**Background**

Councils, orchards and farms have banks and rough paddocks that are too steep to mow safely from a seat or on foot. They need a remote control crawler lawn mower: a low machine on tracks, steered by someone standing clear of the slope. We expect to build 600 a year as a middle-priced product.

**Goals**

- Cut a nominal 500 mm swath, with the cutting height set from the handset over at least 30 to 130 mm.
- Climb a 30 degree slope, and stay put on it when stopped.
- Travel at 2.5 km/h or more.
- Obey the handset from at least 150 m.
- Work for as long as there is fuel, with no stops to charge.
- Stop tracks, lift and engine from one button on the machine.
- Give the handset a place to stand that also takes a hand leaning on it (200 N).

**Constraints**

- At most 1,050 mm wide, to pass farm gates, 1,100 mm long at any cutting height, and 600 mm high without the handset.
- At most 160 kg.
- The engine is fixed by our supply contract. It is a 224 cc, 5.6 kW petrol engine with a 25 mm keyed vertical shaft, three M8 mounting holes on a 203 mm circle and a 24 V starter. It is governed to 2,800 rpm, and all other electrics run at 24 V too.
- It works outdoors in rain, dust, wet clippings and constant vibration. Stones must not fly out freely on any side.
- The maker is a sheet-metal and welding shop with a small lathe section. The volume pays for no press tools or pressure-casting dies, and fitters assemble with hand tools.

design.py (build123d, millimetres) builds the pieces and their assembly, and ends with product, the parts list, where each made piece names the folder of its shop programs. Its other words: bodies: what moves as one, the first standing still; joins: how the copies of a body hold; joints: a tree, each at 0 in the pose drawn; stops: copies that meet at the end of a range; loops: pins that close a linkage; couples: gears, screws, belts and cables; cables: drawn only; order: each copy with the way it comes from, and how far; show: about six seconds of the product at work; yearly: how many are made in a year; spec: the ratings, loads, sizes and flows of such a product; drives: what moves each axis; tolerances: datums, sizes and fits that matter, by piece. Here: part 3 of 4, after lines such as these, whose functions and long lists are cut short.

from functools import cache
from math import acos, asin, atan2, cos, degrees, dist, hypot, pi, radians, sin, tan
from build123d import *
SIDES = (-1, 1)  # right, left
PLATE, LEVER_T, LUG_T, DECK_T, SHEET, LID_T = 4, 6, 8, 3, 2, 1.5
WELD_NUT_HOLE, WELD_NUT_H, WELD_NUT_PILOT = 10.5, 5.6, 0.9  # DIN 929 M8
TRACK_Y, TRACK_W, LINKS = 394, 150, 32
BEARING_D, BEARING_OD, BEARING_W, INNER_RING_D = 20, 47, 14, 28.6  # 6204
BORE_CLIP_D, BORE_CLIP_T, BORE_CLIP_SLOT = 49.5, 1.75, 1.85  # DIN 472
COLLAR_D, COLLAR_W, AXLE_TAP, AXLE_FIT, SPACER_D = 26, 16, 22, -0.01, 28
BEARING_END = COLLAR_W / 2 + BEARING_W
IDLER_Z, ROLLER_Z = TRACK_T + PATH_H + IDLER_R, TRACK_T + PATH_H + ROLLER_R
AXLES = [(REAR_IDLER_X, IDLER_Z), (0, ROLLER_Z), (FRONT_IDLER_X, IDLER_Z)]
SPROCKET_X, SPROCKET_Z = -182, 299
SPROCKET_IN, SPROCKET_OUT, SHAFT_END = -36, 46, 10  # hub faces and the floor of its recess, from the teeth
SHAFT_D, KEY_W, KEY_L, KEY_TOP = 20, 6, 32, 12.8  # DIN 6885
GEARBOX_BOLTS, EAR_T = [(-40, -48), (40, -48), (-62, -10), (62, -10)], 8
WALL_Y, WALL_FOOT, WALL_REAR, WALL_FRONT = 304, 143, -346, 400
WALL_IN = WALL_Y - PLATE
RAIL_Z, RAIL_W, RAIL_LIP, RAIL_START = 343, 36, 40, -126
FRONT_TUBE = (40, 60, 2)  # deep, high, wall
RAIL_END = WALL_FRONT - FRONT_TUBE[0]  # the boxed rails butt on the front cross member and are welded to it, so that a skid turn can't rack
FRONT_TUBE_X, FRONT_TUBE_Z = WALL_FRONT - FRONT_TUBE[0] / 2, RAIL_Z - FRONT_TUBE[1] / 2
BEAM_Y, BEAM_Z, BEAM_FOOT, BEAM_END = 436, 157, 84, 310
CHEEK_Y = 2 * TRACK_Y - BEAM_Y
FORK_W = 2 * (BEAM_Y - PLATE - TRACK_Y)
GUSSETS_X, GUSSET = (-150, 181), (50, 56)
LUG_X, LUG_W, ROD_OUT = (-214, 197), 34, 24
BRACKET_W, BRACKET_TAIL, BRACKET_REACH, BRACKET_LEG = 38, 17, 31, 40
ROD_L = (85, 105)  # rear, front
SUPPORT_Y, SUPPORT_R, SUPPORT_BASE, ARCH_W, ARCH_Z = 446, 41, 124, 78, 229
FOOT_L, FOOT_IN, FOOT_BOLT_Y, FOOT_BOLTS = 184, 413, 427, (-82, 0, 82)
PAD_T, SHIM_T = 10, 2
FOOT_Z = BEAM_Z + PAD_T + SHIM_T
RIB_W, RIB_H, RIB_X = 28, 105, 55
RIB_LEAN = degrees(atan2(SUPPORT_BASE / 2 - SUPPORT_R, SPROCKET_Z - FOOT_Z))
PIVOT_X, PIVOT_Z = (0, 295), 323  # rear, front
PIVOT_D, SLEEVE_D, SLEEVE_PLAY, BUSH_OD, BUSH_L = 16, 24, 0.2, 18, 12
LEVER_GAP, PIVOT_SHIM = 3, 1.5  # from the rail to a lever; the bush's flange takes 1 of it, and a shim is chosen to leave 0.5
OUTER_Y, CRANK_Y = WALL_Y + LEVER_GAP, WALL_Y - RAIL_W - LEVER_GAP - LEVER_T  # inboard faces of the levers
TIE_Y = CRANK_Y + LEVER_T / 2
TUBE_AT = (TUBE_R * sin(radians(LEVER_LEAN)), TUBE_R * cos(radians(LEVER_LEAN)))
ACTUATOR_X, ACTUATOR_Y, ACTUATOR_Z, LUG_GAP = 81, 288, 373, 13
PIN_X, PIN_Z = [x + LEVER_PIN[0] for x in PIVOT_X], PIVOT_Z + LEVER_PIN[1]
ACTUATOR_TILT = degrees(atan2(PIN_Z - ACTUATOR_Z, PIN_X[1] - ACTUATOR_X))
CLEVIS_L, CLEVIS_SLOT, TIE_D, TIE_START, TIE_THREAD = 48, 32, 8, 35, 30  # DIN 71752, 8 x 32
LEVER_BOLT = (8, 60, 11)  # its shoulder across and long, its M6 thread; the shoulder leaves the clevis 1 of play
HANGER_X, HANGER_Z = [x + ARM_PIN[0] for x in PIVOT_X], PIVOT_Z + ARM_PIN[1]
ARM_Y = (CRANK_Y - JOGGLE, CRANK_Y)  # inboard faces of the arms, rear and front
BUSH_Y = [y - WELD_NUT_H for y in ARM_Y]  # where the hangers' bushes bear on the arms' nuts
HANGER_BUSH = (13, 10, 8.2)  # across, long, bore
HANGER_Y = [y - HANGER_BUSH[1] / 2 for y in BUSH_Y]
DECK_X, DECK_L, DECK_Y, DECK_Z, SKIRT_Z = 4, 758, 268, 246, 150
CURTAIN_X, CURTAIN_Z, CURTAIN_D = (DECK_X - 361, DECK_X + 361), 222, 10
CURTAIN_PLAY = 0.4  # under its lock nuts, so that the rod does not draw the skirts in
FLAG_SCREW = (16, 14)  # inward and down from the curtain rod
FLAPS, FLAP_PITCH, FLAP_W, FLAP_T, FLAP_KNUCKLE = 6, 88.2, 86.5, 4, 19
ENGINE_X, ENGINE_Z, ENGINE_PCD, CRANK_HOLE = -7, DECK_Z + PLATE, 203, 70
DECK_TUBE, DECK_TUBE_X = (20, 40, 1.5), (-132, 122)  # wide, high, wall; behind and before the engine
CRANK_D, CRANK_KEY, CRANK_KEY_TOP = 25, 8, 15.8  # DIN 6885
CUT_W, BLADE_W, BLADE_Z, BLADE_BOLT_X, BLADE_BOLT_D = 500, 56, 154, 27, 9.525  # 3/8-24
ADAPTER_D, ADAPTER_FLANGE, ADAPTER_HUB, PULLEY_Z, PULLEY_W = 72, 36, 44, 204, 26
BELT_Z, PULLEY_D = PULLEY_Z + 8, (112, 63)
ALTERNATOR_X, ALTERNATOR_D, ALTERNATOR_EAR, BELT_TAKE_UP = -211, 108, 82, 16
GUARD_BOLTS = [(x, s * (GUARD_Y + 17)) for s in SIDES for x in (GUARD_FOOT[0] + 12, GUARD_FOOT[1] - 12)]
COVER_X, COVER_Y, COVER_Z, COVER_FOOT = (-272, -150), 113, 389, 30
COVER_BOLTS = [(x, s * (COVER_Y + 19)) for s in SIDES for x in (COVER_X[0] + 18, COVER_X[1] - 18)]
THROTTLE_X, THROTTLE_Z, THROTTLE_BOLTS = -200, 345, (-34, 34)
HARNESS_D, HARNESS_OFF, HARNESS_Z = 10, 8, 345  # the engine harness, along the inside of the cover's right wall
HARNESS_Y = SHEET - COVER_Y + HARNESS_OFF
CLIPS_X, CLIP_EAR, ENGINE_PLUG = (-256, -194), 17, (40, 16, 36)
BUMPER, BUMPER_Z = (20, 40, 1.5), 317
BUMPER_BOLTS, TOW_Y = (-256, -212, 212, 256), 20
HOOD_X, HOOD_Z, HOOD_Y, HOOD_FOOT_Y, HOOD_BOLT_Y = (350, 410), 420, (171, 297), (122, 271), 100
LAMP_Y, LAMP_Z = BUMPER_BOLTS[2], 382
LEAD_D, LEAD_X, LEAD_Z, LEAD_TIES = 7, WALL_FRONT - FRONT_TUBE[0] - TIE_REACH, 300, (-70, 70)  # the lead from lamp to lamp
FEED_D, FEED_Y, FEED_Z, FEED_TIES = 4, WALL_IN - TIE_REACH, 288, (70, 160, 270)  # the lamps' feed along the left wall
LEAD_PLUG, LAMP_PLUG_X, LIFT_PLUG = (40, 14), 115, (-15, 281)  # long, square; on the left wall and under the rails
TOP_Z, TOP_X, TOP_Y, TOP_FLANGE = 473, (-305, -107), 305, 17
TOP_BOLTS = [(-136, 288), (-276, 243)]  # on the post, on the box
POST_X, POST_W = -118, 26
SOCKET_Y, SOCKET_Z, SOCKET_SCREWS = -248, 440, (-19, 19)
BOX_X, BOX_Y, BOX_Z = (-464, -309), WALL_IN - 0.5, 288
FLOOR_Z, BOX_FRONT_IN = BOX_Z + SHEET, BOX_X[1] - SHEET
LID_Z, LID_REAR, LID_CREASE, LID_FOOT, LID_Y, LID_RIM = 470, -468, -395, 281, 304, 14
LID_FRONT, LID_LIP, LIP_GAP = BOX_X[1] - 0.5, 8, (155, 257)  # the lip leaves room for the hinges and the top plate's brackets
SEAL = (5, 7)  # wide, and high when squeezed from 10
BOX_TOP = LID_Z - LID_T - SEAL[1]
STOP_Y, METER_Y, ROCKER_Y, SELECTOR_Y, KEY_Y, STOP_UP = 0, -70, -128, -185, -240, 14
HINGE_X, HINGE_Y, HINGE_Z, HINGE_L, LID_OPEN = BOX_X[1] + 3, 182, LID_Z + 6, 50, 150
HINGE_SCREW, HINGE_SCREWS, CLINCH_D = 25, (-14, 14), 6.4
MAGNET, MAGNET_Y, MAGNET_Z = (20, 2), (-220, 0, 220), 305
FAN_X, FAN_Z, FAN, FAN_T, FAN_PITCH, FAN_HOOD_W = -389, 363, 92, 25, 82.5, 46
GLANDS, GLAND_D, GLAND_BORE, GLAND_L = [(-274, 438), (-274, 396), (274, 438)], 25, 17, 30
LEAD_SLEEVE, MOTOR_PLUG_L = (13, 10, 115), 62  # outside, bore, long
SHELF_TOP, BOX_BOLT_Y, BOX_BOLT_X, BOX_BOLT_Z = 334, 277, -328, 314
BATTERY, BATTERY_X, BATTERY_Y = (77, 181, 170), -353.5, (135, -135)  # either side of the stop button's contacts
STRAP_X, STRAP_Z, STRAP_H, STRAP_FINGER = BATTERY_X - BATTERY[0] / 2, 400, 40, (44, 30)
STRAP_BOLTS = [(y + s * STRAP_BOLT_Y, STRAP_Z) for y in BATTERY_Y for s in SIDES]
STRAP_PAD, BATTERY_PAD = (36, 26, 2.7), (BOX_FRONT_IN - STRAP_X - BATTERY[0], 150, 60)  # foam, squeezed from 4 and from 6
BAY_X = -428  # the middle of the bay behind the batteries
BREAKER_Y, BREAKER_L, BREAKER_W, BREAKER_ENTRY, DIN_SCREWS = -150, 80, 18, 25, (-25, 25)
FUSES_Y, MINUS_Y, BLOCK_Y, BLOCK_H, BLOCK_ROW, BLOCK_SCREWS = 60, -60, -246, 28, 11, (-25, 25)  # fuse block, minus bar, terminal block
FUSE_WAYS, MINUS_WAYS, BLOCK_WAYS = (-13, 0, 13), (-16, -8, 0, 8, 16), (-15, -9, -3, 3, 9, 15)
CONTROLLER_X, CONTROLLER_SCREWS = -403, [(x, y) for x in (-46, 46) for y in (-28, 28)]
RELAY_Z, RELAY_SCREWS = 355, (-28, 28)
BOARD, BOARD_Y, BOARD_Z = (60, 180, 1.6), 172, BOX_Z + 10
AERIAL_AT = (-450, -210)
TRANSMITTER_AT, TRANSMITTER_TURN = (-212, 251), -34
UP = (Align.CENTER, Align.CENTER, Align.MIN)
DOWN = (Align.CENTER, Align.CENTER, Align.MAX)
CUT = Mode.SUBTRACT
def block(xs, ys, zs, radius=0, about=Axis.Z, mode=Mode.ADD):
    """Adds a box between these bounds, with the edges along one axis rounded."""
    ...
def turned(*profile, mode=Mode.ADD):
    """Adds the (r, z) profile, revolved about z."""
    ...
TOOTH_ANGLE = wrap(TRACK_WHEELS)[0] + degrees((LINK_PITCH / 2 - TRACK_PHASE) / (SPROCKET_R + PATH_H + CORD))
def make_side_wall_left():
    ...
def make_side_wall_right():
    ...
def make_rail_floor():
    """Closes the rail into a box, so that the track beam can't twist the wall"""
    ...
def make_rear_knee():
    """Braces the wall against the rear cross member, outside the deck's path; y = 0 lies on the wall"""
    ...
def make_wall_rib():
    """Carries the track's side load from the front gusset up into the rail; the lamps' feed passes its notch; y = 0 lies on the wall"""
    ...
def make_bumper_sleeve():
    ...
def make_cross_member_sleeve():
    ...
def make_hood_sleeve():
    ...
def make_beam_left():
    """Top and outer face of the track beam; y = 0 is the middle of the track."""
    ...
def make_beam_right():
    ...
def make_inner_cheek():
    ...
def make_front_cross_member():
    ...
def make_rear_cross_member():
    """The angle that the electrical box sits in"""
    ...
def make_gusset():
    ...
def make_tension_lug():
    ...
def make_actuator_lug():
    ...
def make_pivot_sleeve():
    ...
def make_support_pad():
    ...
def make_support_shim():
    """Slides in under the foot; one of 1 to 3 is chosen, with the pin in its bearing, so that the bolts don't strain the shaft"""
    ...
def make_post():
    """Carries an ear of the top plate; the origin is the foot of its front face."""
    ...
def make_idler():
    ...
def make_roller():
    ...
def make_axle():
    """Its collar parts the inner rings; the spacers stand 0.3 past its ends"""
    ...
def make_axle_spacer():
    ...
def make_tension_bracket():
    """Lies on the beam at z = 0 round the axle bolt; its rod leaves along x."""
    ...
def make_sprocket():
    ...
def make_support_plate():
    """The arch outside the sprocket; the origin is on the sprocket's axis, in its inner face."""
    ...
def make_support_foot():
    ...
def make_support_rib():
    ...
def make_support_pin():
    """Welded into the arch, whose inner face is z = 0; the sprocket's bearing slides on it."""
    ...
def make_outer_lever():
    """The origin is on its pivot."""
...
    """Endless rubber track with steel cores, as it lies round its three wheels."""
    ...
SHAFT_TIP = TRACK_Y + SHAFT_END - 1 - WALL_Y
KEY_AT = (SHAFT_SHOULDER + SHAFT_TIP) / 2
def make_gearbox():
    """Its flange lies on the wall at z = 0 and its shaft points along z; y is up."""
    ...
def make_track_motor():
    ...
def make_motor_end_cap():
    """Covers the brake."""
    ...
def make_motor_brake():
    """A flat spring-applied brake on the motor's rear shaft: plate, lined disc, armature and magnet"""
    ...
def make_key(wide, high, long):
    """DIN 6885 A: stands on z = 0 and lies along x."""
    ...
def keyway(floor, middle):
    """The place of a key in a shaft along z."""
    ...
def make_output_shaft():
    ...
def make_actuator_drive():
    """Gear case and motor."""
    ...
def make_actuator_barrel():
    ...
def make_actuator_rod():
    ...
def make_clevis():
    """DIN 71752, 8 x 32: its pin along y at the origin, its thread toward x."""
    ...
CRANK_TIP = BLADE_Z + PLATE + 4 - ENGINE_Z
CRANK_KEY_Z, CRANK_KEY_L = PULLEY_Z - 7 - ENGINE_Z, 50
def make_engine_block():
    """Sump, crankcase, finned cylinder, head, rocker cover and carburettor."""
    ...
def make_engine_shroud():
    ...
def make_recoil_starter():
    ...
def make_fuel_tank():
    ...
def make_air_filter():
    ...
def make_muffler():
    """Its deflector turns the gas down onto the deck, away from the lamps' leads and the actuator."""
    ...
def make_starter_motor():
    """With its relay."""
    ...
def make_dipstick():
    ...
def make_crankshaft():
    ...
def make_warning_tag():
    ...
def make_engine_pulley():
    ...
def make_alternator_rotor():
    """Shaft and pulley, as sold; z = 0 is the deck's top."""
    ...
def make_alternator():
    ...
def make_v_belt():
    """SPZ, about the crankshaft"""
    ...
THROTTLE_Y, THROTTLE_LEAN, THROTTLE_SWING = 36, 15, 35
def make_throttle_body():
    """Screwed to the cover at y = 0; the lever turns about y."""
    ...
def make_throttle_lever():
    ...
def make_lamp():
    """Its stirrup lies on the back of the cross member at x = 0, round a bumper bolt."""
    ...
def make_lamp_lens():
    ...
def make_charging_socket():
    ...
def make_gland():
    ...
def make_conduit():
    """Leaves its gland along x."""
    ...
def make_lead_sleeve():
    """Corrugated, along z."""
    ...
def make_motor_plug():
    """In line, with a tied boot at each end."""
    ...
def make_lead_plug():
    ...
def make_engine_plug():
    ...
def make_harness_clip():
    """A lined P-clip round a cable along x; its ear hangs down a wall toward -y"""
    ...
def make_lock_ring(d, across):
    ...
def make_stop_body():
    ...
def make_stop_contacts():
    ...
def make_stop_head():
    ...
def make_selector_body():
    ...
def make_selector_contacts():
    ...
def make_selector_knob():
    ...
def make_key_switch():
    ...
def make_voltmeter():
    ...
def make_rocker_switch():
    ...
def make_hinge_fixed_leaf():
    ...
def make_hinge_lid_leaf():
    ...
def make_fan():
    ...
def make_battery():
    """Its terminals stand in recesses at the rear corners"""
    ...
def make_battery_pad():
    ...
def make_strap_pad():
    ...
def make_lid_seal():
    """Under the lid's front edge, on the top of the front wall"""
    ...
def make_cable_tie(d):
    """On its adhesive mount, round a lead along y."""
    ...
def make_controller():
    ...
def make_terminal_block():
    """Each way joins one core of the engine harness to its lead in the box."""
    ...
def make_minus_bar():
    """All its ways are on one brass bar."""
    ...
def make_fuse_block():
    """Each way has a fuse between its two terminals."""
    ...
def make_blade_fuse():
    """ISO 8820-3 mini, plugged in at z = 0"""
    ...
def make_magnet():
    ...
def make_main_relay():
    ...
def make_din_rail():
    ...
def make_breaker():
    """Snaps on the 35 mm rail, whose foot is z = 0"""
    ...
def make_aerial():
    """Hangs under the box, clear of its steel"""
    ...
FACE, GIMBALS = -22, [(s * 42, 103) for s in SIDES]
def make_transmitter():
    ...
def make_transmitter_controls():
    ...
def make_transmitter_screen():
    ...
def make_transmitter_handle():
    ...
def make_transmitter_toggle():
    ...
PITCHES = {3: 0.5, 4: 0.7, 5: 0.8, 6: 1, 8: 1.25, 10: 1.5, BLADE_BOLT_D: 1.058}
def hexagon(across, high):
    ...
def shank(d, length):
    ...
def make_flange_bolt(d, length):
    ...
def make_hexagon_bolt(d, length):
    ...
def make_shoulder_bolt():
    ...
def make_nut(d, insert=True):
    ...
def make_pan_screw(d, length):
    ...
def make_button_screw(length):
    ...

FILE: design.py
def make_ring(bore, outside, t):
    with BuildPart() as ring:
        Cylinder(outside / 2, t, align=UP)
        Hole(bore / 2)
    return ring.part


def make_spring_washer():
    """DIN 127 B 8, pressed flat."""
    with BuildPart() as washer:
        add(make_ring(8.2, 14.8, 2))
        block((0, 8), (-0.5, 0.5), (0, 2), mode=CUT)
    return washer.part


def make_weld_nut():
    """DIN 929 M8: it stands on z = 0, its pilot down in the plate's hole"""
    with BuildPart() as nut:
        hexagon(14, WELD_NUT_H)
        Cylinder(WELD_NUT_HOLE / 2 - 0.05, WELD_NUT_PILOT, align=DOWN)
        Hole(4)
    return nut.part


def make_clinch_nut():
    with BuildPart() as nut:
        turned((2.5, -0.9), (CLINCH_D / 2, -0.9), (CLINCH_D / 2, 0), (4.35, 0), (4.35, 2), (2.5, 2))
    return nut.part


def make_stud(length):
    with BuildPart() as stud:
        shank(10, length)
    return stud.part


def make_bush():
    with BuildPart() as bush:
        turned((PIVOT_D / 2, 1), (SLEEVE_D / 2, 1), (SLEEVE_D / 2, 0), (BUSH_OD / 2, 0), (BUSH_OD / 2, 1.6 - BUSH_L), (BUSH_OD / 2 - 0.2, 1 - BUSH_L), (PIVOT_D / 2, 1 - BUSH_L))
    return bush.part


SHAFT_CLIPS = {8: (7.6, 0.8, 3.2, 1.5, 1.2, 2.4, 1.8), 10: (9.6, 1, 3.3, 1.8, 1.5, 3, 2.4), 16: (15.2, 1, 3.7, 2.2, 1.7, 3.4, 3.3)}  # groove, thick, lug, back, hole, lug's width, gap


def make_shaft_circlip(d):
    """DIN 471, as it sits in its groove."""
    groove, t, high, back, hole, wide, gap = SHAFT_CLIPS[d]
    inner, across = groove / 2, gap / 2 + wide / 2
    with BuildPart() as clip:
        with BuildSketch() as flat:
            with Locations((0, 0.2 * back)):
                Circle(inner + 0.8 * back)
            with Locations([(s * across, -0.6 * inner) for s in SIDES]):
                Rectangle(wide, inner + high, align=(Align.CENTER, Align.MAX))
            Circle(inner + high, mode=Mode.INTERSECT)
            Circle(inner, mode=CUT)
            Rectangle(gap, inner + 2 * high, align=(Align.CENTER, Align.MAX), mode=CUT)
            fillet(flat.vertices(), 0.15 * back)
            with Locations([(s * across, -(((inner + high - hole) ** 2 - across**2) ** 0.5)) for s in SIDES]):
                Circle(hole / 2, mode=CUT)
        extrude(amount=t)
    return clip.part


def make_bore_circlip():
    """DIN 472, as it sits in its groove."""
    outer, high, back, hole, gap = BORE_CLIP_D / 2, 6.4, 4.4, 2.5, 7.3
    reach, across = outer - high + hole, gap / 2 + hole
    turn = asin(across / reach)
    with BuildPart() as clip:
        with BuildSketch() as flat:
            Circle(outer + back)
            with Locations((0, -0.2 * back)):
                Circle(outer - 0.8 * back, mode=CUT)
            with Locations(Rot(0, 0, degrees(turn)) * Pos(-gap / 4, -outer)):
                Rectangle(2 * hole + gap / 2, 2 * high)
            mirror(about=Plane.YZ)
            Circle(outer, mode=Mode.INTERSECT)
            Rectangle(gap, 2 * outer, align=(Align.CENTER, Align.MAX), mode=CUT)
            fillet(flat.vertices(), 0.2 * back)
            with Locations([(s * across, -reach * cos(turn)) for s in SIDES]):
                Circle(hole / 2, mode=CUT)
        extrude(amount=BORE_CLIP_T)
    return clip.part


def make_clevis_pin(d, grip):
    """Headed pin with a circlip groove behind its grip."""
    r, groove, slot = d / 2, d / 2 - 0.2, 1.1 if d > 8 else 0.9
    with BuildPart() as pin:
        turned((0, 3), (r + 1.4, 3), (r + 2, 2.4), (r + 2, 0), (r, 0), (r, -grip), (groove, -grip), (groove, -grip - slot), (r, -grip - slot), (r, -grip - 3), (r - 0.8, -grip - 3.8), (0, -grip - 3.8))
    return pin.part


# ---------------------------------------------------------------- places

X, Y, Z = (1, 0, 0), (0, 1, 0), (0, 0, 1)
BACK, DOWNWARD = (-1, 0, 0), (0, 0, -1)


def at(x, y, z, way=Z):
    """A place whose z points this way."""
    return Plane((x, y, z), z_dir=way).location


def outboard(x, y, z, s, angle=None):
    """A place at y on side s, z outward; y is up, or x is turned up from the front by angle."""
    return Plane((x, s * y, z), x_dir=(-s, 0, 0) if angle is None else (cos(radians(angle)), 0, sin(radians(angle))), z_dir=(0, s, 0)).location


def sided(x, y, z, s):
    """A place at y on side s, upright, y outward."""
    return Location((x, s * y, z), (0, 0, 90 - 90 * s))


def rearward(x, y, z):
    """A place whose z points back and whose x points up."""
    return Location((x, y, z), (0, -90, 0))


WHEELS = [(x, s * TRACK_Y, z) for s in SIDES for x, z in AXLES]
WHEEL_ENDS = [at(*wheel, (0, e, 0)) for wheel in WHEELS for e in SIDES]
FORK_OUT = FORK_W / 2 + PLATE
TENSIONERS = [(end, s * TRACK_Y + e * FORK_OUT, e) for s in SIDES for end in (0, 1) for e in SIDES]  # rear or front, the face of the beam, its way

BRACKETS = [Plane((AXLES[2 * end][0], y, IDLER_Z), x_dir=(1 - 2 * end, 0, 0), z_dir=(0, e, 0)).location for end, y, e in TENSIONERS]
CRANKS = [(k, s) for k in (0, 1) for s in SIDES]  # rear or front, side
ACTUATORS = [Location((ACTUATOR_X, s * ACTUATOR_Y, ACTUATOR_Z), (0, -ACTUATOR_TILT, 0)) for s in SIDES]
ENGINE = Location((ENGINE_X, 0, ENGINE_Z))
TRANSMITTER = Location((*TRANSMITTER_AT, TOP_Z), (0, 0, TRANSMITTER_TURN))
FAN_SCREWS = [(FAN_X + a * FAN_PITCH / 2, FAN_Z + b * FAN_PITCH / 2, s) for s in SIDES for a in SIDES for b in SIDES]
FLAG_TURNS = [degrees(atan2(-FLAG_SCREW[1], -s * FLAG_SCREW[0])) for s in SIDES]
FLAG_BOLTS = [(x - s * FLAG_SCREW[0], CURTAIN_Z - FLAG_SCREW[1]) for x, s in zip(CURTAIN_X, SIDES)]
ACTUATOR_GRIP, CLEVIS_GRIP = LUG_GAP + 2 * PLATE + 0.3, 16.3
RAIL_IN, SHOULDER_Y = WALL_Y - RAIL_W, OUTER_Y + LEVER_T - LEVER_BOLT[1]
FLAP_PLACES = [(x, (k - (FLAPS - 1) / 2) * FLAP_PITCH, CURTAIN_Z) for x in CURTAIN_X for k in range(FLAPS)]
CONDUIT_AT = Pos(BOX_X[1] + GLAND_L, *GLANDS[1])
MOTOR_LEADS = [Location((-275, -277, 440), (0, 20, 0)), Location((-262, 274, 441), (0, 18, 0))]  # where each bends down toward its plug
MOTOR_PLUGS = [lead * Pos(8 + MOTOR_PLUG_L / 2, 0) for lead in MOTOR_LEADS]
SLEEVE_AT = MOTOR_LEADS[1] * Location((10, 0, -17), (0, 90, 0))
LIFT_PLUG_Z = RAIL_Z - RAIL_LIP - LEAD_PLUG[1] / 2
LEAD_PLUGS = [*[Location((LIFT_PLUG[0], s * LIFT_PLUG[1], LIFT_PLUG_Z), (180, 0, 0)) for s in SIDES], Location((LAMP_PLUG_X, FEED_Y, FEED_Z), (90, 0, 0))]
BREAKER_X = [BAY_X - s * BREAKER_W / 2 for s in SIDES]  # traction, service
TAG = Location((-72, -180, 421), (0, 20, 0))

if __name__ == "__main__":
    m4_nut, m6_nut, m8_nut, m10_nut, m10_lock = make_nut(4), make_nut(6), make_nut(8), make_nut(10, False), make_nut(10)
    m4x12, m6x16, m8x16, m8x25, m8x75 = make_pan_screw(4, 12), make_flange_bolt(6, 16), make_flange_bolt(8, 16), make_flange_bolt(8, 25), make_flange_bolt(8, 75)
    inner_ring, outer_ring = make_ring(BEARING_D, INNER_RING_D, BEARING_W), make_ring(INNER_RING_D + 0.1, BEARING_OD, BEARING_W)

    def each(piece, places):
        return [place * piece for place in places]

    assembly = Compound(children=[
        # Welded frame
        Location((0, -WALL_Y, 0)) * make_side_wall_right(),  # Side wall right-1
        Location((0, WALL_Y, 0)) * make_side_wall_left(),  # Side wall left-1
        Location((0, -TRACK_Y, 0)) * make_beam_right(),  # Beam right-1
        Location((0, TRACK_Y, 0)) * make_beam_left(),  # Beam left-1
        *each(make_inner_cheek(), [Pos(0, s * (CHEEK_Y + PLATE / 2), 0) for s in SIDES]),  # Inner cheek
        Location((FRONT_TUBE_X, 0, FRONT_TUBE_Z)) * make_front_cross_member(),  # Front cross member-1
        Location() * make_rear_cross_member(),  # Rear cross member-1
        *each(make_rail_floor(), [Pos((RAIL_START + RAIL_END) / 2, s * (WALL_Y - RAIL_W / 2), RAIL_Z - RAIL_LIP) for s in SIDES]),  # Rail floor
        *each(make_rear_knee(), [sided(BOX_X[1] + PLATE + LEVER_T / 2, WALL_IN, 0, s) for s in SIDES]),  # Rear knee
        *each(make_wall_rib(), [sided(GUSSETS_X[1], WALL_IN, 0, s) for s in SIDES]),  # Wall rib
        *each(make_cross_member_sleeve(), [at(WALL_FRONT - FRONT_TUBE[0], y, BUMPER_Z, X) for y in BUMPER_BOLTS]),  # Cross member sleeve
        *each(make_hood_sleeve(), [Pos(FRONT_TUBE_X, s * HOOD_BOLT_Y, RAIL_Z - FRONT_TUBE[1]) for s in SIDES]),  # Hood sleeve
        *each(make_gusset(), [sided(x, WALL_Y, BEAM_Z, s) for s in SIDES for x in GUSSETS_X]),  # Gusset
        *each(make_tension_lug(), [Plane((LUG_X[end], y, IDLER_Z), x_dir=Z, z_dir=(0, e, 0)).location for end, y, e in TENSIONERS]),  # Tension lug
        *each(make_actuator_lug(), [Pos(ACTUATOR_X, s * ACTUATOR_Y + e * (LUG_GAP + PLATE) / 2, RAIL_Z) for s in SIDES for e in SIDES]),  # Actuator lug
        *each(make_pivot_sleeve(), [outboard(PIVOT_X[k], WALL_Y - RAIL_W / 2, PIVOT_Z, s) for k, s in CRANKS]),  # Pivot sleeve
        *each(make_support_pad(), [sided(SPROCKET_X, FOOT_BOLT_Y, BEAM_Z, s) for s in SIDES]),  # Support pad
        *each(make_post(), [Pos(POST_X, s * TOP_BOLTS[0][1], RAIL_Z) for s in SIDES]),  # Post
        # Wheels and tensioners
        *each(make_idler(), [at(x, y, z, Y) for x, y, z in WHEELS if x]),  # Idler
        *each(make_roller(), [at(x, y, z, Y) for x, y, z in WHEELS if not x]),  # Roller
        *each(make_axle(), [at(*wheel, Y) for wheel in WHEELS]),  # Axle
        *each(inner_ring, [end * Pos(0, 0, COLLAR_W / 2) for end in WHEEL_ENDS]),  # Wheel bearing inner ring
        *each(outer_ring, [end * Pos(0, 0, COLLAR_W / 2) for end in WHEEL_ENDS]),  # Wheel bearing outer ring
        *each(make_bore_circlip(), [end * Pos(0, 0, COLLAR_W / 2 - BORE_CLIP_T) for end in WHEEL_ENDS]),  # Wheel circlip
        *each(make_axle_spacer(), [end * Pos(0, 0, BEARING_END) for end in WHEEL_ENDS]),  # Axle spacer
        *each(make_flange_bolt(10, 25), [end * Pos(0, 0, FORK_OUT + PLATE) for end in WHEEL_ENDS]),  # Axle bolt
        *each(make_ring(10.5, 28, PLATE), [at(0, s * TRACK_Y + e * FORK_OUT, ROLLER_Z, (0, e, 0)) for s in SIDES for e in SIDES]),  # Roller washer
        *each(make_tension_bracket(), BRACKETS),  # Tension bracket
        *each(make_stud(ROD_L[0]), [b * at(BRACKET_REACH, 0, ROD_OUT, BACK) for b, t in zip(BRACKETS, TENSIONERS) if not t[0]]),  # Rear tension rod
        *each(make_stud(ROD_L[1]), [b * at(BRACKET_REACH, 0, ROD_OUT, BACK) for b, t in zip(BRACKETS, TENSIONERS) if t[0]]),  # Front tension rod
        *each(m10_nut, [at(LUG_X[end] + way * LUG_T / 2, y + e * ROD_OUT, IDLER_Z, (way, 0, 0)) for end, y, e in TENSIONERS for way in (2 * end - 1, 1 - 2 * end)]),  # Tension nut
        # Track drives
        *each(make_gearbox(), [outboard(SPROCKET_X, WALL_Y, SPROCKET_Z, s) for s in SIDES]),  # Track gearbox
        *each(make_track_motor(), [outboard(SPROCKET_X, WALL_Y, SPROCKET_Z, s) for s in SIDES]),  # Track motor
        *each(make_motor_end_cap(), [outboard(SPROCKET_X, WALL_Y, SPROCKET_Z, s) for s in SIDES]),  # Track motor cap
        *each(make_motor_brake(), [outboard(SPROCKET_X, WALL_Y, SPROCKET_Z, s) for s in SIDES]),  # Track motor brake
        *each(make_output_shaft(), [outboard(SPROCKET_X, WALL_Y, SPROCKET_Z, s, TOOTH_ANGLE) for s in SIDES]),  # Output shaft
        *each(m8x25, [outboard(SPROCKET_X + x, -WALL_IN, SPROCKET_Z + z, -s) for s in SIDES for x, z in GEARBOX_BOLTS]),  # Gearbox bolt
        *each(m8_nut, [outboard(SPROCKET_X + x, WALL_Y + EAR_T, SPROCKET_Z + z, s) for s in SIDES for x, z in GEARBOX_BOLTS]),  # Gearbox nut
        *each(make_key(KEY_W, KEY_W, KEY_L), [outboard(SPROCKET_X, WALL_Y, SPROCKET_Z, s, TOOTH_ANGLE) * keyway(SHAFT_D / 2 - 3.5, KEY_AT) for s in SIDES]),  # Sprocket key
        *each(make_sprocket(), [outboard(SPROCKET_X, TRACK_Y, SPROCKET_Z, s, TOOTH_ANGLE) for s in SIDES]),  # Sprocket
        *each(make_ring(8.4, 30, 3), [outboard(SPROCKET_X, TRACK_Y + SHAFT_END, SPROCKET_Z, s) for s in SIDES]),  # Shaft washer
        *each(make_flange_bolt(8, 20), [outboard(SPROCKET_X, TRACK_Y + SHAFT_END + 3, SPROCKET_Z, s) for s in SIDES]),  # Shaft bolt, thread lock
        *each(inner_ring, [outboard(SPROCKET_X, TRACK_Y + SPROCKET_OUT - BEARING_W, SPROCKET_Z, s) for s in SIDES]),  # Support bearing inner ring
        *each(outer_ring, [outboard(SPROCKET_X, TRACK_Y + SPROCKET_OUT - BEARING_W, SPROCKET_Z, s) for s in SIDES]),  # Support bearing outer ring
        *each(make_support_plate(), [sided(SPROCKET_X, SUPPORT_Y, SPROCKET_Z, s) for s in SIDES]),  # Support plate
        *each(make_support_foot(), [sided(SPROCKET_X, FOOT_BOLT_Y, FOOT_Z, s) for s in SIDES]),  # Support foot
        *each(make_support_shim(), [sided(SPROCKET_X, FOOT_BOLT_Y, FOOT_Z - SHIM_T, s) for s in SIDES]),  # Support shim
        *each(make_support_rib(), [sided(SPROCKET_X, SUPPORT_Y, FOOT_Z + LEVER_T, s) * Location((e * RIB_X, 0, 0.32), (0, -e * RIB_LEAN, 0)) for s in SIDES for e in SIDES]),  # Support rib
        *each(make_support_pin(), [outboard(SPROCKET_X, SUPPORT_Y, SPROCKET_Z, s) for s in SIDES]),  # Support pin
        *each(make_ring(8.4, 16, 1.6), [Pos(SPROCKET_X + x, s * FOOT_BOLT_Y, FOOT_Z + LEVER_T) for s in SIDES for x in FOOT_BOLTS]),  # Support washer
        *each(make_spring_washer(), [Pos(SPROCKET_X + x, s * FOOT_BOLT_Y, FOOT_Z + LEVER_T + 1.6) for s in SIDES for x in FOOT_BOLTS]),  # Support lock washer
        *each(make_hexagon_bolt(8, 20), [Pos(SPROCKET_X + x, s * FOOT_BOLT_Y, FOOT_Z + LEVER_T + 3.6) for s in SIDES for x in FOOT_BOLTS]),  # Support bolt, thread lock
        *each(make_track(), [Pos(0, s * TRACK_Y, 0) for s in SIDES]),  # Track
        # Deck lift
        *each(make_bush(), [outboard(PIVOT_X[k], y, PIVOT_Z, s * e) for k, s in CRANKS for e, y in ((1, WALL_Y), (-1, -RAIL_IN))]),  # Pivot bush
        *each(make_ring(PIVOT_D + 0.1, 22, PIVOT_SHIM), [outboard(PIVOT_X[k], (CRANK_Y + LEVER_T, OUTER_Y - PIVOT_SHIM)[k], PIVOT_Z, s) for k, s in CRANKS]),  # Pivot shim
        *each(make_outer_lever(), [Pos(PIVOT_X[1], s * (OUTER_Y + LEVER_T / 2), PIVOT_Z) for s in SIDES]),  # Outer lever
        *each(make_front_crank(), [Pos(PIVOT_X[1], s * TIE_Y, PIVOT_Z) for s in SIDES]),  # Front crank
        at(PIVOT_X[1] + TUBE_AT[0], 0, PIVOT_Z + TUBE_AT[1], Y) * make_cross_tube(),  # Cross tube-1
        Location((PIVOT_X[0], -TIE_Y, PIVOT_Z)) * make_rear_crank_right(),  # Rear crank right-1
        Location((PIVOT_X[0], TIE_Y, PIVOT_Z)) * make_rear_crank_left(),  # Rear crank left-1
        *each(make_crank_hub(), [outboard(PIVOT_X[0], -CRANK_Y - LEVER_T, PIVOT_Z, -s) for s in SIDES]),  # Crank hub
        *each(make_weld_nut(), [outboard(HANGER_X[k], -ARM_Y[k], HANGER_Z, -s) for k, s in CRANKS]),  # Arm nut
        *each(make_rear_pivot_pin(), [outboard(PIVOT_X[0], PIVOT_HEAD_Y[0], PIVOT_Z, s) for s in SIDES]),  # Rear pivot pin
        *each(make_front_pivot_pin(), [outboard(PIVOT_X[1], PIVOT_HEAD_Y[1], PIVOT_Z, s) for s in SIDES]),  # Front pivot pin
        *each(make_ring(17, 30, 3), [outboard(PIVOT_X[k], PIVOT_WASHER_Y[k], PIVOT_Z, s) for k, s in CRANKS]),  # Pivot washer
        *each(make_shaft_circlip(16), [outboard(PIVOT_X[k], PIVOT_CLIP_Y[k] - 1.05, PIVOT_Z, s) for k, s in CRANKS]),  # Pivot circlip
        *each(make_tie_rod(), [at(sum(PIN_X) / 2, s * TIE_Y, PIN_Z, X) for s in SIDES]),  # Tie rod
        *each(make_clevis(), [Location((PIN_X[k], s * TIE_Y, PIN_Z), (0, 0, 180 * k)) for k, s in CRANKS]),  # Clevis
        *each(make_nut(8, False), [at(PIN_X[k] + (1 - 2 * k) * CLEVIS_L, s * TIE_Y, PIN_Z, (1 - 2 * k, 0, 0)) for k, s in CRANKS]),  # Clevis lock nut
        *each(make_clevis_pin(8, CLEVIS_GRIP), [outboard(PIN_X[0], TIE_Y + 8, PIN_Z, s) for s in SIDES]),  # Clevis pin
        *each(make_shaft_circlip(8), [outboard(PIN_X[0], TIE_Y + 8 - CLEVIS_GRIP - 0.85, PIN_Z, s) for s in SIDES]),  # Clevis circlip
        *each(make_shoulder_bolt(), [outboard(PIN_X[1], OUTER_Y + LEVER_T, PIN_Z, s) for s in SIDES]),  # Lever bolt
        *each(make_ring(6.4, 12, 1.6), [outboard(PIN_X[1], -SHOULDER_Y, PIN_Z, -s) for s in SIDES]),  # Lever washer
        *each(m6_nut, [outboard(PIN_X[1], 1.6 - SHOULDER_Y, PIN_Z, -s) for s in SIDES]),  # Lever nut
        *each(make_actuator_drive(), ACTUATORS),  # Actuator motor
        *each(make_actuator_barrel(), ACTUATORS),  # Actuator barrel
        *each(make_actuator_rod(), ACTUATORS),  # Actuator rod
        *each(make_clevis_pin(10, ACTUATOR_GRIP), [outboard(ACTUATOR_X, ACTUATOR_Y + LUG_GAP / 2 + PLATE, ACTUATOR_Z, s) for s in SIDES]),  # Actuator pin
        *each(make_shaft_circlip(10), [outboard(ACTUATOR_X, ACTUATOR_Y + LUG_GAP / 2 + PLATE - ACTUATOR_GRIP - 1.05, ACTUATOR_Z, s) for s in SIDES]),  # Actuator circlip
        # Deck
        Location((DECK_X, 0, DECK_Z)) * make_deck(),  # Deck-1
        Location((ENGINE_X, 0, DECK_Z)) * make_engine_plate(),  # Engine plate-1
        Location((DECK_TUBE_X[0], 0, DECK_Z + DECK_TUBE[1] / 2)) * make_rear_deck_tube(),  # Rear deck tube-1
        Location((DECK_TUBE_X[1], 0, DECK_Z + DECK_TUBE[1] / 2)) * make_front_deck_tube(),  # Front deck tube-1
        *each(make_slotted_hanger(), [Pos(HANGER_X[0], s * HANGER_Y[0], DECK_Z) for s in SIDES]),  # Slotted hanger
        *each(make_deck_hanger(), [Pos(HANGER_X[1], s * HANGER_Y[1], DECK_Z) for s in SIDES]),  # Deck hanger
        *each(make_hanger_bush(), [outboard(HANGER_X[k], -BUSH_Y[k], HANGER_Z, -s) for k, s in CRANKS]),  # Hanger bush
        *each(make_flange_bolt(8, 20), [outboard(HANGER_X[k], HANGER_BUSH[1] - BUSH_Y[k], HANGER_Z, -s) for k, s in CRANKS]),  # Hanger bolt, thread lock
        *each(make_curtain_rod(), [at(x, 0, CURTAIN_Z, Y) for x in CURTAIN_X]),  # Curtain rod
        *each(make_curtain_flap(), [Pos(*place) for place in FLAP_PLACES]),  # Curtain flap
        *each(make_flap_sleeve(), [Pos(*place) for place in FLAP_PLACES]),  # Flap sleeve
        *each(make_rod_flag(), [outboard(x, DECK_Y, CURTAIN_Z, 1, turn) for x, turn in zip(CURTAIN_X, FLAG_TURNS)]),  # Rod flag
        *each(m10_lock, [outboard(x, DECK_Y + (s > 0) * SHEET + CURTAIN_PLAY, CURTAIN_Z, s) for x in CURTAIN_X for s in SIDES]),  # Curtain nut
        *each(m6x16, [at(x, DECK_Y + SHEET, z, Y) for x, z in FLAG_BOLTS]),  # Flag bolt
        *each(m6_nut, [at(x, DECK_Y - DECK_T, z, (0, -1, 0)) for x, z in FLAG_BOLTS]),  # Flag nut
        # Engine, blade and alternator
        ENGINE * make_engine_block(),  # Engine block-1
        ENGINE * make_engine_shroud(),  # Engine shroud-1
        ENGINE * make_recoil_starter(),  # Recoil starter-1
        ENGINE * make_fuel_tank(),  # Fuel tank-1
        ENGINE * make_air_filter(),  # Air filter-1
        ENGINE * make_muffler(),  # Muffler-1
        ENGINE * make_starter_motor(),  # Starter motor-1
        ENGINE * make_dipstick(),  # Dipstick-1
        ENGINE * make_crankshaft(),  # Crankshaft-1
        TAG * make_warning_tag(),  # Oil warning tag-1
        *each(m8x25, [at(ENGINE_X + x, y, DECK_Z - DECK_T, DOWNWARD) for x, y in ENGINE_BOLTS]),  # Engine bolt
        ENGINE * keyway(CRANK_D / 2 - 4, CRANK_KEY_Z) * make_key(CRANK_KEY, 7, CRANK_KEY_L),  # Crankshaft key-1
        Location((ENGINE_X, 0, PULLEY_Z)) * make_engine_pulley(),  # Engine pulley-1
        Location((ENGINE_X, 0, BLADE_Z + PLATE)) * make_blade_adapter(),  # Blade adapter-1
        Location((ENGINE_X, 0, BLADE_Z), (0, 0, -90)) * make_blade(),  # Blade-1
        at(ENGINE_X, 0, BLADE_Z, DOWNWARD) * make_flange_bolt(BLADE_BOLT_D, 32),  # Blade centre bolt-1
        *each(m8x16, [at(ENGINE_X, s * BLADE_BOLT_X, BLADE_Z, DOWNWARD) for s in SIDES]),  # Blade bolt, thread lock
        Location((ALTERNATOR_X, 0, DECK_Z)) * make_alternator(),  # Alternator-1
        Location((ALTERNATOR_X, 0, DECK_Z)) * make_alternator_rotor(),  # Alternator pulley-1
        *each(m8x16, [at(ALTERNATOR_X, s * ALTERNATOR_EAR, DECK_Z - DECK_T, DOWNWARD) for s in SIDES]),  # Alternator bolt
        Location((ENGINE_X, 0, BELT_Z)) * make_v_belt(),  # V-belt-1
        Location() * make_belt_guard(),  # Belt guard-1
        *each(make_flange_bolt(6, 20), [at(x, y, DECK_Z - DECK_T - SHEET, DOWNWARD) for x, y in GUARD_BOLTS]),  # Guard bolt
        *each(m6_nut, [Pos(x, y, ENGINE_Z if x > DECK_TUBE_X[0] else DECK_Z) for x, y in GUARD_BOLTS]),  # Guard nut
        Location() * make_alternator_cover(),  # Alternator cover-1
        *each(m6x16, [Pos(x, y, DECK_Z + SHEET) for x, y in COVER_BOLTS]),  # Cover bolt
        *each(m6_nut, [at(x, y, DECK_Z - DECK_T, DOWNWARD) for x, y in COVER_BOLTS]),  # Cover nut
        Location((THROTTLE_X, COVER_Y, THROTTLE_Z)) * make_throttle_body(),  # Throttle body-1
        Location((THROTTLE_X, COVER_Y + THROTTLE_Y, THROTTLE_Z), (0, THROTTLE_LEAN, 0)) * make_throttle_lever(),  # Throttle lever-1
        *each(m6x16, [at(THROTTLE_X + x, COVER_Y + 3, THROTTLE_Z, Y) for x in THROTTLE_BOLTS]),  # Throttle bolt
        *each(m6_nut, [at(THROTTLE_X + x, COVER_Y - SHEET, THROTTLE_Z, (0, -1, 0)) for x in THROTTLE_BOLTS]),  # Throttle nut
        *each(make_harness_clip(), [Pos(x, HARNESS_Y, HARNESS_Z) for x in CLIPS_X]),  # Harness clip
        *each(m6x16, [at(x, -COVER_Y, HARNESS_Z - CLIP_EAR, (0, -1, 0)) for x in CLIPS_X]),  # Clip bolt
        *each(m6_nut, [at(x, HARNESS_Y - HARNESS_OFF + 2, HARNESS_Z - CLIP_EAR, Y) for x in CLIPS_X]),  # Clip nut
        Location((sum(CLIPS_X) / 2, HARNESS_Y, HARNESS_Z)) * make_engine_plug(),  # Engine plug-1
        # Front end
        Location((WALL_FRONT + BUMPER[0] / 2, 0, BUMPER_Z)) * make_bumper(),  # Bumper-1
        *each(make_bumper_sleeve(), [at(WALL_FRONT, y, BUMPER_Z, X) for y in BUMPER_BOLTS]),  # Bumper sleeve
        *each(make_tow_lug(), [Pos(WALL_FRONT + BUMPER[0], s * TOW_Y, BUMPER_Z) for s in SIDES]),  # Tow lug
        *each(m8x75, [at(WALL_FRONT + BUMPER[0], y, BUMPER_Z, X) for y in BUMPER_BOLTS]),  # Bumper bolt
        *each(m8_nut, [at(WALL_FRONT - FRONT_TUBE[0] - 3 * (abs(y) == LAMP_Y), y, BUMPER_Z, BACK) for y in BUMPER_BOLTS]),  # Bumper nut
        *each(make_lamp(), [Pos(WALL_FRONT - FRONT_TUBE[0], s * LAMP_Y, BUMPER_Z) for s in SIDES]),  # Lamp
        *each(make_lamp_lens(), [Pos(WALL_FRONT - FRONT_TUBE[0], s * LAMP_Y, BUMPER_Z) for s in SIDES]),  # Lamp lens
        *each(make_cable_tie(LEAD_D), [Pos(LEAD_X, y, LEAD_Z) for y in LEAD_TIES]),  # Cable tie
        *each(make_cable_tie(FEED_D), [Location((x, FEED_Y, FEED_Z), (0, 0, 90)) for x in FEED_TIES]),  # Wall cable tie
        *each(make_lead_plug(), LEAD_PLUGS),  # Lead plug
        Location() * make_lamp_hoods(),  # Lamp hoods-1
        *each(m8x75, [Pos(FRONT_TUBE_X, s * HOOD_BOLT_Y, RAIL_Z + SHEET) for s in SIDES]),  # Hood bolt
        *each(m8_nut, [at(FRONT_TUBE_X, s * HOOD_BOLT_Y, RAIL_Z - FRONT_TUBE[1], DOWNWARD) for s in SIDES]),  # Hood nut
        # Top plate
        Location((0, 0, TOP_Z)) * make_top_plate(),  # Top plate-1
        *each(m8x16, [Pos(x, s * y, TOP_Z) for x, y in TOP_BOLTS for s in SIDES]),  # Top plate bolt
        *each(make_weld_nut(), [at(x, s * y, TOP_Z - SHEET - PLATE, DOWNWARD) for x, y in TOP_BOLTS for s in SIDES]),  # Top plate nut
        Location((TOP_X[1], SOCKET_Y, SOCKET_Z), (0, 90, 0)) * make_charging_socket(),  # Charging socket-1
        *each(m4x12, [at(TOP_X[1] + 3, SOCKET_Y + y, SOCKET_Z, X) for y in SOCKET_SCREWS]),  # Socket screw
        *each(m4_nut, [at(TOP_X[1] - SHEET, SOCKET_Y + y, SOCKET_Z, BACK) for y in SOCKET_SCREWS]),  # Socket nut
        # Electrical box
        Location() * make_box_tray(),  # Box tray-1
        *each(make_box_end(), [Pos(0, s * (BOX_Y - SHEET / 2), 0) for s in SIDES]),  # Box end
        *each(make_fan_hood(), [Pos(FAN_X, s * (BOX_Y + FAN_HOOD_W / 2), FAN_Z) for s in SIDES]),  # Fan hood
        *each(make_top_plate_bracket(), [Pos(BOX_X[1], s * TOP_BOLTS[1][1], TOP_Z - SHEET) for s in SIDES]),  # Top plate bracket
        *each(make_clinch_nut(), [rearward(BOX_FRONT_IN, s * HINGE_Y + y, HINGE_Z - HINGE_SCREW) for s in SIDES for y in HINGE_SCREWS]),  # Hinge nut
        *each(make_flange_bolt(8, 20), [p for s in SIDES for p in (Pos(BOX_BOLT_X, s * BOX_BOLT_Y, FLOOR_Z), at(BOX_FRONT_IN, s * BOX_BOLT_Y, BOX_BOLT_Z, BACK))]),  # Box bolt
        *each(m8_nut, [p for s in SIDES for p in (at(BOX_BOLT_X, s * BOX_BOLT_Y, BOX_Z - PLATE, DOWNWARD), at(BOX_X[1] + PLATE, s * BOX_BOLT_Y, BOX_BOLT_Z, X))]),  # Box nut
        *each(make_fan(), [outboard(FAN_X, SHEET - BOX_Y, FAN_Z, -s) for s in SIDES]),  # Fan
        *each(make_pan_screw(4, 35), [outboard(x, BOX_Y, z, s) for x, z, s in FAN_SCREWS]),  # Fan screw
        *each(m4_nut, [outboard(x, SHEET + FAN_T - BOX_Y, z, -s) for x, z, s in FAN_SCREWS]),  # Fan nut
        *each(make_gland(), [Location((BOX_X[1], y, z), (0, 90, 0)) for y, z in GLANDS]),  # Cable gland
        CONDUIT_AT * make_conduit(),  # Conduit-1
        *each(make_motor_plug(), MOTOR_PLUGS),  # Motor plug
        SLEEVE_AT * make_lead_sleeve(),  # Lead sleeve-1
        *each(make_lock_ring(GLAND_D, 31), [rearward(BOX_FRONT_IN, y, z) for y, z in GLANDS]),  # Gland nut
        *each(make_battery_pad(), [Pos(BOX_FRONT_IN - BATTERY_PAD[0] / 2, y, STRAP_Z - 10) for y in BATTERY_Y]),  # Battery pad
        *each(make_battery(), [Pos(BATTERY_X, y, FLOOR_Z) for y in BATTERY_Y]),  # Battery
        *each(make_strap_pad(), [Pos(STRAP_X + 24, y, FLOOR_Z + BATTERY[2]) for y in BATTERY_Y]),  # Strap pad

        *each(make_battery_strap(), [Pos(STRAP_X, y, FLOOR_Z) for y in BATTERY_Y]),  # Battery strap
        *each(m6x16, [at(BOX_X[1], y, z, X) for y, z in STRAP_BOLTS]),  # Strap bolt
        *each(m6_nut, [at(BOX_FRONT_IN - SHEET, y, z, BACK) for y, z in STRAP_BOLTS]),  # Strap nut
        Location((BAY_X, BREAKER_Y, FLOOR_Z), (0, 0, 90)) * make_din_rail(),  # Breaker rail-1
        Location((BREAKER_X[0], BREAKER_Y, FLOOR_Z), (0, 0, 90)) * make_breaker(),  # Traction breaker-1
        Location((BREAKER_X[1], BREAKER_Y, FLOOR_Z), (0, 0, 90)) * make_breaker(),  # Service breaker-1
        Location((BAY_X, BLOCK_Y, FLOOR_Z)) * make_terminal_block(),  # Terminal block-1
        Location((BAY_X, MINUS_Y, FLOOR_Z)) * make_minus_bar(),  # Minus bar-1
        Location((BAY_X, FUSES_Y, FLOOR_Z)) * make_fuse_block(),  # Fuse block-1
        Location((BAY_X + FUSE_WAYS[0], FUSES_Y, FLOOR_Z + BLOCK_H)) * make_blade_fuse(),  # Charging fuse-1
        Location((BAY_X + FUSE_WAYS[1], FUSES_Y, FLOOR_Z + BLOCK_H)) * make_blade_fuse(),  # Run fuse-1
        Location((BAY_X + FUSE_WAYS[2], FUSES_Y, FLOOR_Z + BLOCK_H)) * make_blade_fuse(),  # Board fuse-1
        Location((CONTROLLER_X, 0, FLOOR_Z)) * make_controller(),  # Motor controller-1
        *each(m4x12, [Pos(x, y, FLOOR_Z + (1 if k < 2 else 3)) for k, (x, y) in enumerate(FLOOR_SCREWS)]),  # Floor screw
        *each(m4_nut, [at(x, y, BOX_Z, DOWNWARD) for x, y in FLOOR_SCREWS]),  # Floor nut
        rearward(BOX_FRONT_IN, 0, RELAY_Z) * make_main_relay(),  # Main relay-1
        *each(m4x12, [at(BOX_FRONT_IN - 3, y, RELAY_Z, BACK) for y in RELAY_SCREWS]),  # Relay screw
        *each(m4_nut, [at(BOX_X[1], y, RELAY_Z, X) for y in RELAY_SCREWS]),  # Relay nut
        *each(make_ring(3, 4.2, BOARD_Z - BOX_Z), [Pos(x, y, BOX_Z) for x, y in STANDOFFS]),  # Standoff
        Location((BAY_X, BOARD_Y, BOARD_Z)) * make_relay_board(),  # Relay board-1
        *each(make_pan_screw(3, 6), [Pos(x, y, BOARD_Z + BOARD[2]) for x, y in STANDOFFS]),  # Board screw, thread lock
        at(*AERIAL_AT, BOX_Z, DOWNWARD) * make_aerial(),  # Aerial-1
        Location((*AERIAL_AT, FLOOR_Z)) * m6_nut,  # Aerial nut-1
        # Lid and its panel
        Location() * make_lid(),  # Lid-1
        Location((LID_FRONT - SEAL[0] / 2, 0, BOX_TOP)) * make_lid_seal(),  # Lid seal-1
        *each(make_magnet(), [rearward(BOX_X[0], y, MAGNET_Z) for y in MAGNET_Y]),  # Lid magnet
        *each(make_hinge_fixed_leaf(), [Pos(HINGE_X, s * HINGE_Y, HINGE_Z) for s in SIDES]),  # Hinge box leaf
        *each(make_hinge_lid_leaf(), [Pos(HINGE_X, s * HINGE_Y, HINGE_Z) for s in SIDES]),  # Hinge lid leaf
        *each(make_button_screw(10), [at(HINGE_X + 3, s * HINGE_Y + y, HINGE_Z - HINGE_SCREW, X) for s in SIDES for y in HINGE_SCREWS]),  # Hinge box screw, thread lock
        *each(make_pan_screw(4, 6), [at(HINGE_X - HINGE_SCREW, s * HINGE_Y + y, LID_Z - LID_T, DOWNWARD) for s in SIDES for y in HINGE_SCREWS]),  # Hinge lid screw, thread lock
        panel(STOP_Y) * make_stop_body(),  # Emergency stop body-1
        panel(STOP_Y) * make_stop_head(),  # Emergency stop button-1
        panel(STOP_Y) * make_stop_contacts(),  # Emergency stop contacts-1
        panel(METER_Y) * make_voltmeter(),  # Voltmeter-1
        panel(ROCKER_Y) * make_rocker_switch(),  # Lamp switch-1
        panel(SELECTOR_Y) * make_selector_body(),  # Main switch-1
        panel(SELECTOR_Y) * make_selector_knob(),  # Main switch knob-1
        panel(SELECTOR_Y) * make_selector_contacts(),  # Main switch contacts-1
        panel(KEY_Y) * make_key_switch(),  # Key switch-1
        *each(make_lock_ring(22, 27), [panel(y) * Pos(0, 0, -LID_T - 5) for y in (STOP_Y, SELECTOR_Y, KEY_Y)]),  # Switch nut
        # Transmitter
        TRANSMITTER * make_transmitter(),  # Transmitter-1
        TRANSMITTER * make_transmitter_controls(),  # Transmitter controls-1
        TRANSMITTER * make_transmitter_screen(),  # Transmitter screen-1
        TRANSMITTER * make_transmitter_handle(),  # Transmitter handle-1
        *each(make_transmitter_toggle(), [TRANSMITTER * p for s in SIDES for p in (at(s * 48, FACE - 1, 139, (0, -1, 0)), at(s * 55, -6, 147.5, (s, 0, 2)))]),  # Transmitter toggle
    ])


# ---------------------------------------------------------------- product

GREEN, BLACK, ZINC = "#b4d83c paint", "black paint", "zinc steel"
S235, S355, DC01, TURNING, WEAR_STEEL = "mild steel S235", "structural steel S355", "steel DC01", "free-cutting steel 11SMnPb30", "wear steel 450 HB"


def n(name, *numbers):
    return [f"{name}-{k}" for k in numbers or (1,)]


def every(name, count):
    return n(name, *range(1, count + 1))


def made(finish, material, *names):
    return {name: {"folder": name.lower().replace(" ", "_"), "material": material, "finish": finish} for name in names}


def bought(what, *names, **facts):
    return {name: {"bought": what, **facts} for name in names}


def unit(what, *parts):
    """The parts of one bought unit: name, material, finish, grams, threads."""
    return {name: {"bought": what, "material": material, "finish": finish, "grams": grams, **({"threads": threads} if threads else {})} for name, material, finish, grams, *threads in parts}


def thread(d, a, b, male=False, pitch=None):
    return {"male": male, "d": d, "pitch": pitch or PITCHES[d], "from": list(a), "to": list(b)}


def flange_bolts(d, length, *names, serrated=False):
    """Serrated where neither a lock nut nor thread lock holds them."""
    return bought(f"hex flange bolt M{d} x {length}, class 8.8, zinc plated, DIN 6921" + ", with locking serrations" * serrated, *names, material="steel, class 8.8", finish=ZINC,
                  threads=[thread(d, (0, 0, -max(length - 2 * d - 6, 0)), (0, 0, -length), True)])


def clip(what, name):
    return bought(what, name, material="spring steel", finish="blackened spring steel", flexible=True)


HANGER_BOLT, BLADE_BOLT, SHAFT_BOLT, SUPPORT_BOLT, LID_SCREW, BOX_SCREW, BOARD_SCREW = [
    f"{name}, thread lock" for name in ("Hanger bolt", "Blade bolt", "Shaft bolt", "Support bolt", "Hinge lid screw", "Hinge box screw", "Board screw")]
PANEL_THREAD = thread(22, (0, 0, 0), (0, 0, -14), True, 1.5)
ENGINE_PARTS = ["Engine block", "Engine shroud", "Recoil starter", "Fuel tank", "Air filter", "Muffler", "Starter motor", "Dipstick"]
PIECES = {
    **made(GREEN, S235, "Side wall right", "Side wall left", "Beam right", "Beam left", "Inner cheek", "Front cross member", "Rear cross member", "Gusset", "Tension lug",
           "Actuator lug", "Pivot sleeve", "Support pad", "Post", "Support plate", "Support foot", "Support rib", "Support pin", "Outer lever", "Front crank", "Crank hub",
           "Rear crank right", "Rear crank left", "Deck", "Engine plate", "Deck hanger", "Bumper", "Tow lug", "Top plate bracket",
           "Rail floor", "Rear knee", "Wall rib", "Bumper sleeve", "Cross member sleeve", "Hood sleeve", "Slotted hanger", "Rear deck tube", "Front deck tube", "Support shim"),
    **made(GREEN, S355, "Cross tube"),
    **made(GREEN, DC01, "Belt guard", "Alternator cover", "Lamp hoods", "Top plate", "Box tray", "Box end", "Fan hood", "Lid", "Battery strap"),
    **made(BLACK, "cast iron", "Idler", "Roller"),
    **made(BLACK, "ductile iron", "Sprocket"),
    **made(BLACK, S235, "Tension bracket", "Rod flag"),
    **made(BLACK, WEAR_STEEL, "Blade"),
    **made(ZINC, TURNING, "Axle", "Axle spacer", "Rear pivot pin", "Front pivot pin", "Hanger bush"),
    **made(ZINC, "steel C45", "Blade adapter"),
    **made(ZINC, S235, "Tie rod", "Curtain rod"),
    **made("black rubber", "rubber NR", "Curtain flap"),
    **made("stainless steel", "stainless steel 304", "Flap sleeve"),
    **made("green", "FR4", "Relay board"),
    **bought("rubber track 150 x 60 x 32, an endless toothed belt with steel cords", "Track", material="rubber", finish="black rubber", grams=7200),
    **unit("DC gear motor 24 V 500 W, 48 N m at 83 rpm, ratio 36:1, with spring-applied brake 1.3 N m and suppression capacitors", ("Track gearbox", "aluminium", "aluminium", 1600),
           ("Track motor", "steel", BLACK, 2500), ("Track motor cap", "aluminium", "aluminium", 180), ("Track motor brake", "steel", ZINC, 240),
           ("Output shaft", "steel", "bright steel", 270, thread(8, (0, 0, SHAFT_TIP), (0, 0, SHAFT_TIP - 22)))),
    **unit("electric linear actuator 24 V, 1500 N, 6 mm/s, stroke 50, with limit switches", ("Actuator motor", "aluminium", "#8a7f74 paint", 600),
           ("Actuator barrel", "aluminium", "aluminium", 180), ("Actuator rod", "stainless steel", "stainless steel", 170)),
    **unit("mower motor: single-cylinder petrol engine 224 cc, 5.6 kW, vertical shaft 25 mm, recoil and 24 V electric start, fuel solenoid and exhaust deflector",
           ("Engine block", "aluminium", "aluminium", 9400, *[thread(8, (x, y, 0), (x, y, 22)) for x, y in ENGINE_BOLTS]), ("Engine shroud", "PP", "#26272a plastic", 700),
           ("Recoil starter", "PA6", "#1e1e20 plastic", 600), ("Fuel tank", "HDPE", "black plastic", 450), ("Air filter", "PP", "#26272a plastic", 400),
           ("Muffler", "steel", BLACK, 900), ("Starter motor", "steel", BLACK, 900), ("Dipstick", "PA6", "black plastic", 50),
           ("Crankshaft", "steel", "bright steel", 560, thread(BLADE_BOLT_D, (0, 0, CRANK_TIP), (0, 0, CRANK_TIP + 30)))),
    **unit("card tag 68 x 104", ("Oil warning tag", "card", "#f5b800 paint", 3)),
    **unit("alternator 28 V 40 A with regulator and SPZ 63 pulley",
           ("Alternator", "aluminium", "aluminium", 2650, *[thread(8, (0, s * ALTERNATOR_EAR, 0), (0, s * ALTERNATOR_EAR, 14)) for s in SIDES]), ("Alternator pulley", "steel", ZINC, 420)),
    **unit("V-pulley SPZ 112, bore 25 with keyway", ("Engine pulley", "aluminium", "aluminium", 300)),
    **bought("V-belt SPZ 687", "V-belt", material="rubber", finish="black rubber", grams=48, flexible=True),
    **unit("friction throttle control with T-handle", ("Throttle body", "steel", ZINC, 120), ("Throttle lever", "PA6", "black plastic", 50)),
    **unit("LED work lamp 24 V 18 W with stirrup", ("Lamp", "aluminium", BLACK, 170), ("Lamp lens", "PC", "clear", 15)),
    **unit("charging socket 24 V 20 A with cap", ("Charging socket", "PA6", "black plastic", 30)),
    **unit("axial fan 92 x 92 x 25, 24 V 3 W, 87 m3/h", ("Fan", "PBT", "black plastic", 85)),
    **unit("cable gland M25 x 1.5, with an insert for its leads or with corrugated conduit 18.5 x 14.3",
           ("Cable gland", "PA6", "black plastic", 19, thread(GLAND_D, (0, 0, 0), (0, 0, -10), True, 1.5)), ("Conduit", "PA6", "black plastic", 8)),
    **unit("slit corrugated cable sleeve 13 x 10", ("Lead sleeve", "PA6", "black plastic", 4)),
    **unit("sealed in-line cable plug and socket, keyed and latched, 2 x 50 A + 2 x 5 A", ("Motor plug", "PA6", "black plastic", 30)),
    **unit("sealed plug and socket, keyed and latched, 2 x 50 A + 4 x 5 A, with adhesive mount", ("Engine plug", "PA6", "black plastic", 40)),
    **unit("sealed plug and socket, keyed and latched, 2 x 14 A, with adhesive mount", ("Lead plug", "PA6", "black plastic", 10)),
    **unit("rubber-lined P-clip DIN 3016, 10 x 15", ("Harness clip", "steel", ZINC, 9)),
    **unit("nylon lock nut M25 x 1.5", ("Gland nut", "PA6", "black plastic", 3, thread(GLAND_D, (0, 0, 0), (0, 0, 5), pitch=1.5))),
    **unit("sealed lead-acid battery 12 V 24 Ah, 181 x 77 x 170", ("Battery", "ABS", "#1f5f5b plastic", 6200)),
    **unit("self-adhesive EPDM foam pad 150 x 60 x 6", ("Battery pad", "foam", "black rubber", 7)),
    **unit("self-adhesive EPDM foam strip 5 x 10, 594 long", ("Lid seal", "foam", "black rubber", 4)),
    **unit("self-adhesive EPDM foam pad 36 x 26 x 4", ("Strap pad", "foam", "black rubber", 1)),
    **bought("cable tie 4 mm, UV-proof, with adhesive mount 20 x 20", "Cable tie", "Wall cable tie", material="PA6", finish="black plastic", grams=2),
    **unit("mounting rail EN 60715, 35 x 7.5, 64 long", ("Breaker rail", "steel", ZINC, 22)),
    **unit("DC circuit breaker 63 A, one pole", ("Traction breaker", "PA6", "white plastic", 100)),
    **unit("DC circuit breaker 50 A, one pole", ("Service breaker", "PA6", "white plastic", 100)),
    **unit("terminal block, 6 separate ways for 6 mm2, 50 A", ("Terminal block", "PA6", "light grey plastic", 60)),
    **unit("covered brass bus bar, 5 common ways, 100 A", ("Minus bar", "PA6", "black plastic", 70)),
    **unit("fuse block for 3 mini blade fuses, separate ways", ("Fuse block", "PA6", "black plastic", 50)),
    **bought("mini blade fuse 15 A, ISO 8820-3", "Charging fuse", material="PA6", finish="blue plastic", grams=1),
    **bought("mini blade fuse 2 A, ISO 8820-3", "Run fuse", material="PA6", finish="light grey plastic", grams=1),
    **bought("mini blade fuse 10 A, ISO 8820-3", "Board fuse", material="PA6", finish="red plastic", grams=1),
    **unit("dual H-bridge motor controller 24 V 2 x 50 A with 2.4 GHz receiver, adjustable ramps, brake outputs and failsafe", ("Motor controller", "aluminium", BLACK, 380)),
    **unit("power relay 24 V 120 A with coil diode", ("Main relay", "PA6", "black plastic", 110)),
    **unit("stub aerial 2.4 GHz, M6 bulkhead", ("Aerial", "brass", "black plastic", 12, thread(6, (0, 0, 0), (0, 0, -10), True))),
    **unit("stop hinge 50 x 72, zinc, opens 150 degrees",
           ("Hinge box leaf", "zinc", BLACK, 70),
           ("Hinge lid leaf", "zinc", BLACK, 60, *[thread(4, (-HINGE_SCREW, y, -6), (-HINGE_SCREW, y, -0.6)) for y in HINGE_SCREWS])),
    **unit("emergency stop mushroom switch with 60 mm collar, 22 mm, latching, 2 NC, 10 A", ("Emergency stop body", "PA6", "#f5a21a plastic", 22, PANEL_THREAD), ("Emergency stop button", "PA6", "red plastic", 14),
           ("Emergency stop contacts", "PA6", "black plastic", 35)),
    **unit("panel voltmeter and hour meter 24 V, snap-in 48 x 24", ("Voltmeter", "ABS", "#30343a plastic", 25)),
    **unit("rocker switch 30 x 22, 16 A, snap-in", ("Lamp switch", "PA6", "black plastic", 15)),
    **unit("selector switch 22 mm, two positions, 1 NO", ("Main switch", "zinc", "chrome", 45, PANEL_THREAD), ("Main switch knob", "PA6", "black plastic", 6),
           ("Main switch contacts", "PA6", "black plastic", 18)),
    **unit("key switch 22 mm, off and on, with weather cap", ("Key switch", "PA6", "black plastic", 60, PANEL_THREAD)),
    **unit("fixing ring M22 x 1.5", ("Switch nut", "PA6", "black plastic", 3, thread(22, (0, 0, 0), (0, 0, 5), pitch=1.5))),
    **unit("radio transmitter 2.4 GHz, 7 channels, 200 m", ("Transmitter", "ABS", "#dcdcdc plastic", 430), ("Transmitter controls", "ABS", "#202226 plastic", 50),
           ("Transmitter screen", "glass", "#3f6b3a plastic", 10), ("Transmitter handle", "steel", "chrome", 25), ("Transmitter toggle", "steel", "chrome", 3)),
    **unit("clevis DIN 71752 G 8 x 32", ("Clevis", "steel", ZINC, 55, thread(8, (CLEVIS_L, 0, 0), (CLEVIS_SLOT, 0, 0)))),
    **unit("sealed ball bearing 6204-2RS, 20 x 47 x 14",
           *[(f"{use} bearing {ring} ring", "bearing steel 100Cr6", "bright steel", grams) for use in ("Wheel", "Support") for ring, grams in (("inner", 32), ("outer", 76))]),
    **bought("flanged composite bush 16 x 18 x 12, flange 24", "Pivot bush", material="mild steel strip with sintered bronze and PTFE lining", finish="tin-plated steel"),
    **clip("bore circlip DIN 472 47 x 1.75, groove 49.5 x 1.85", "Wheel circlip"),
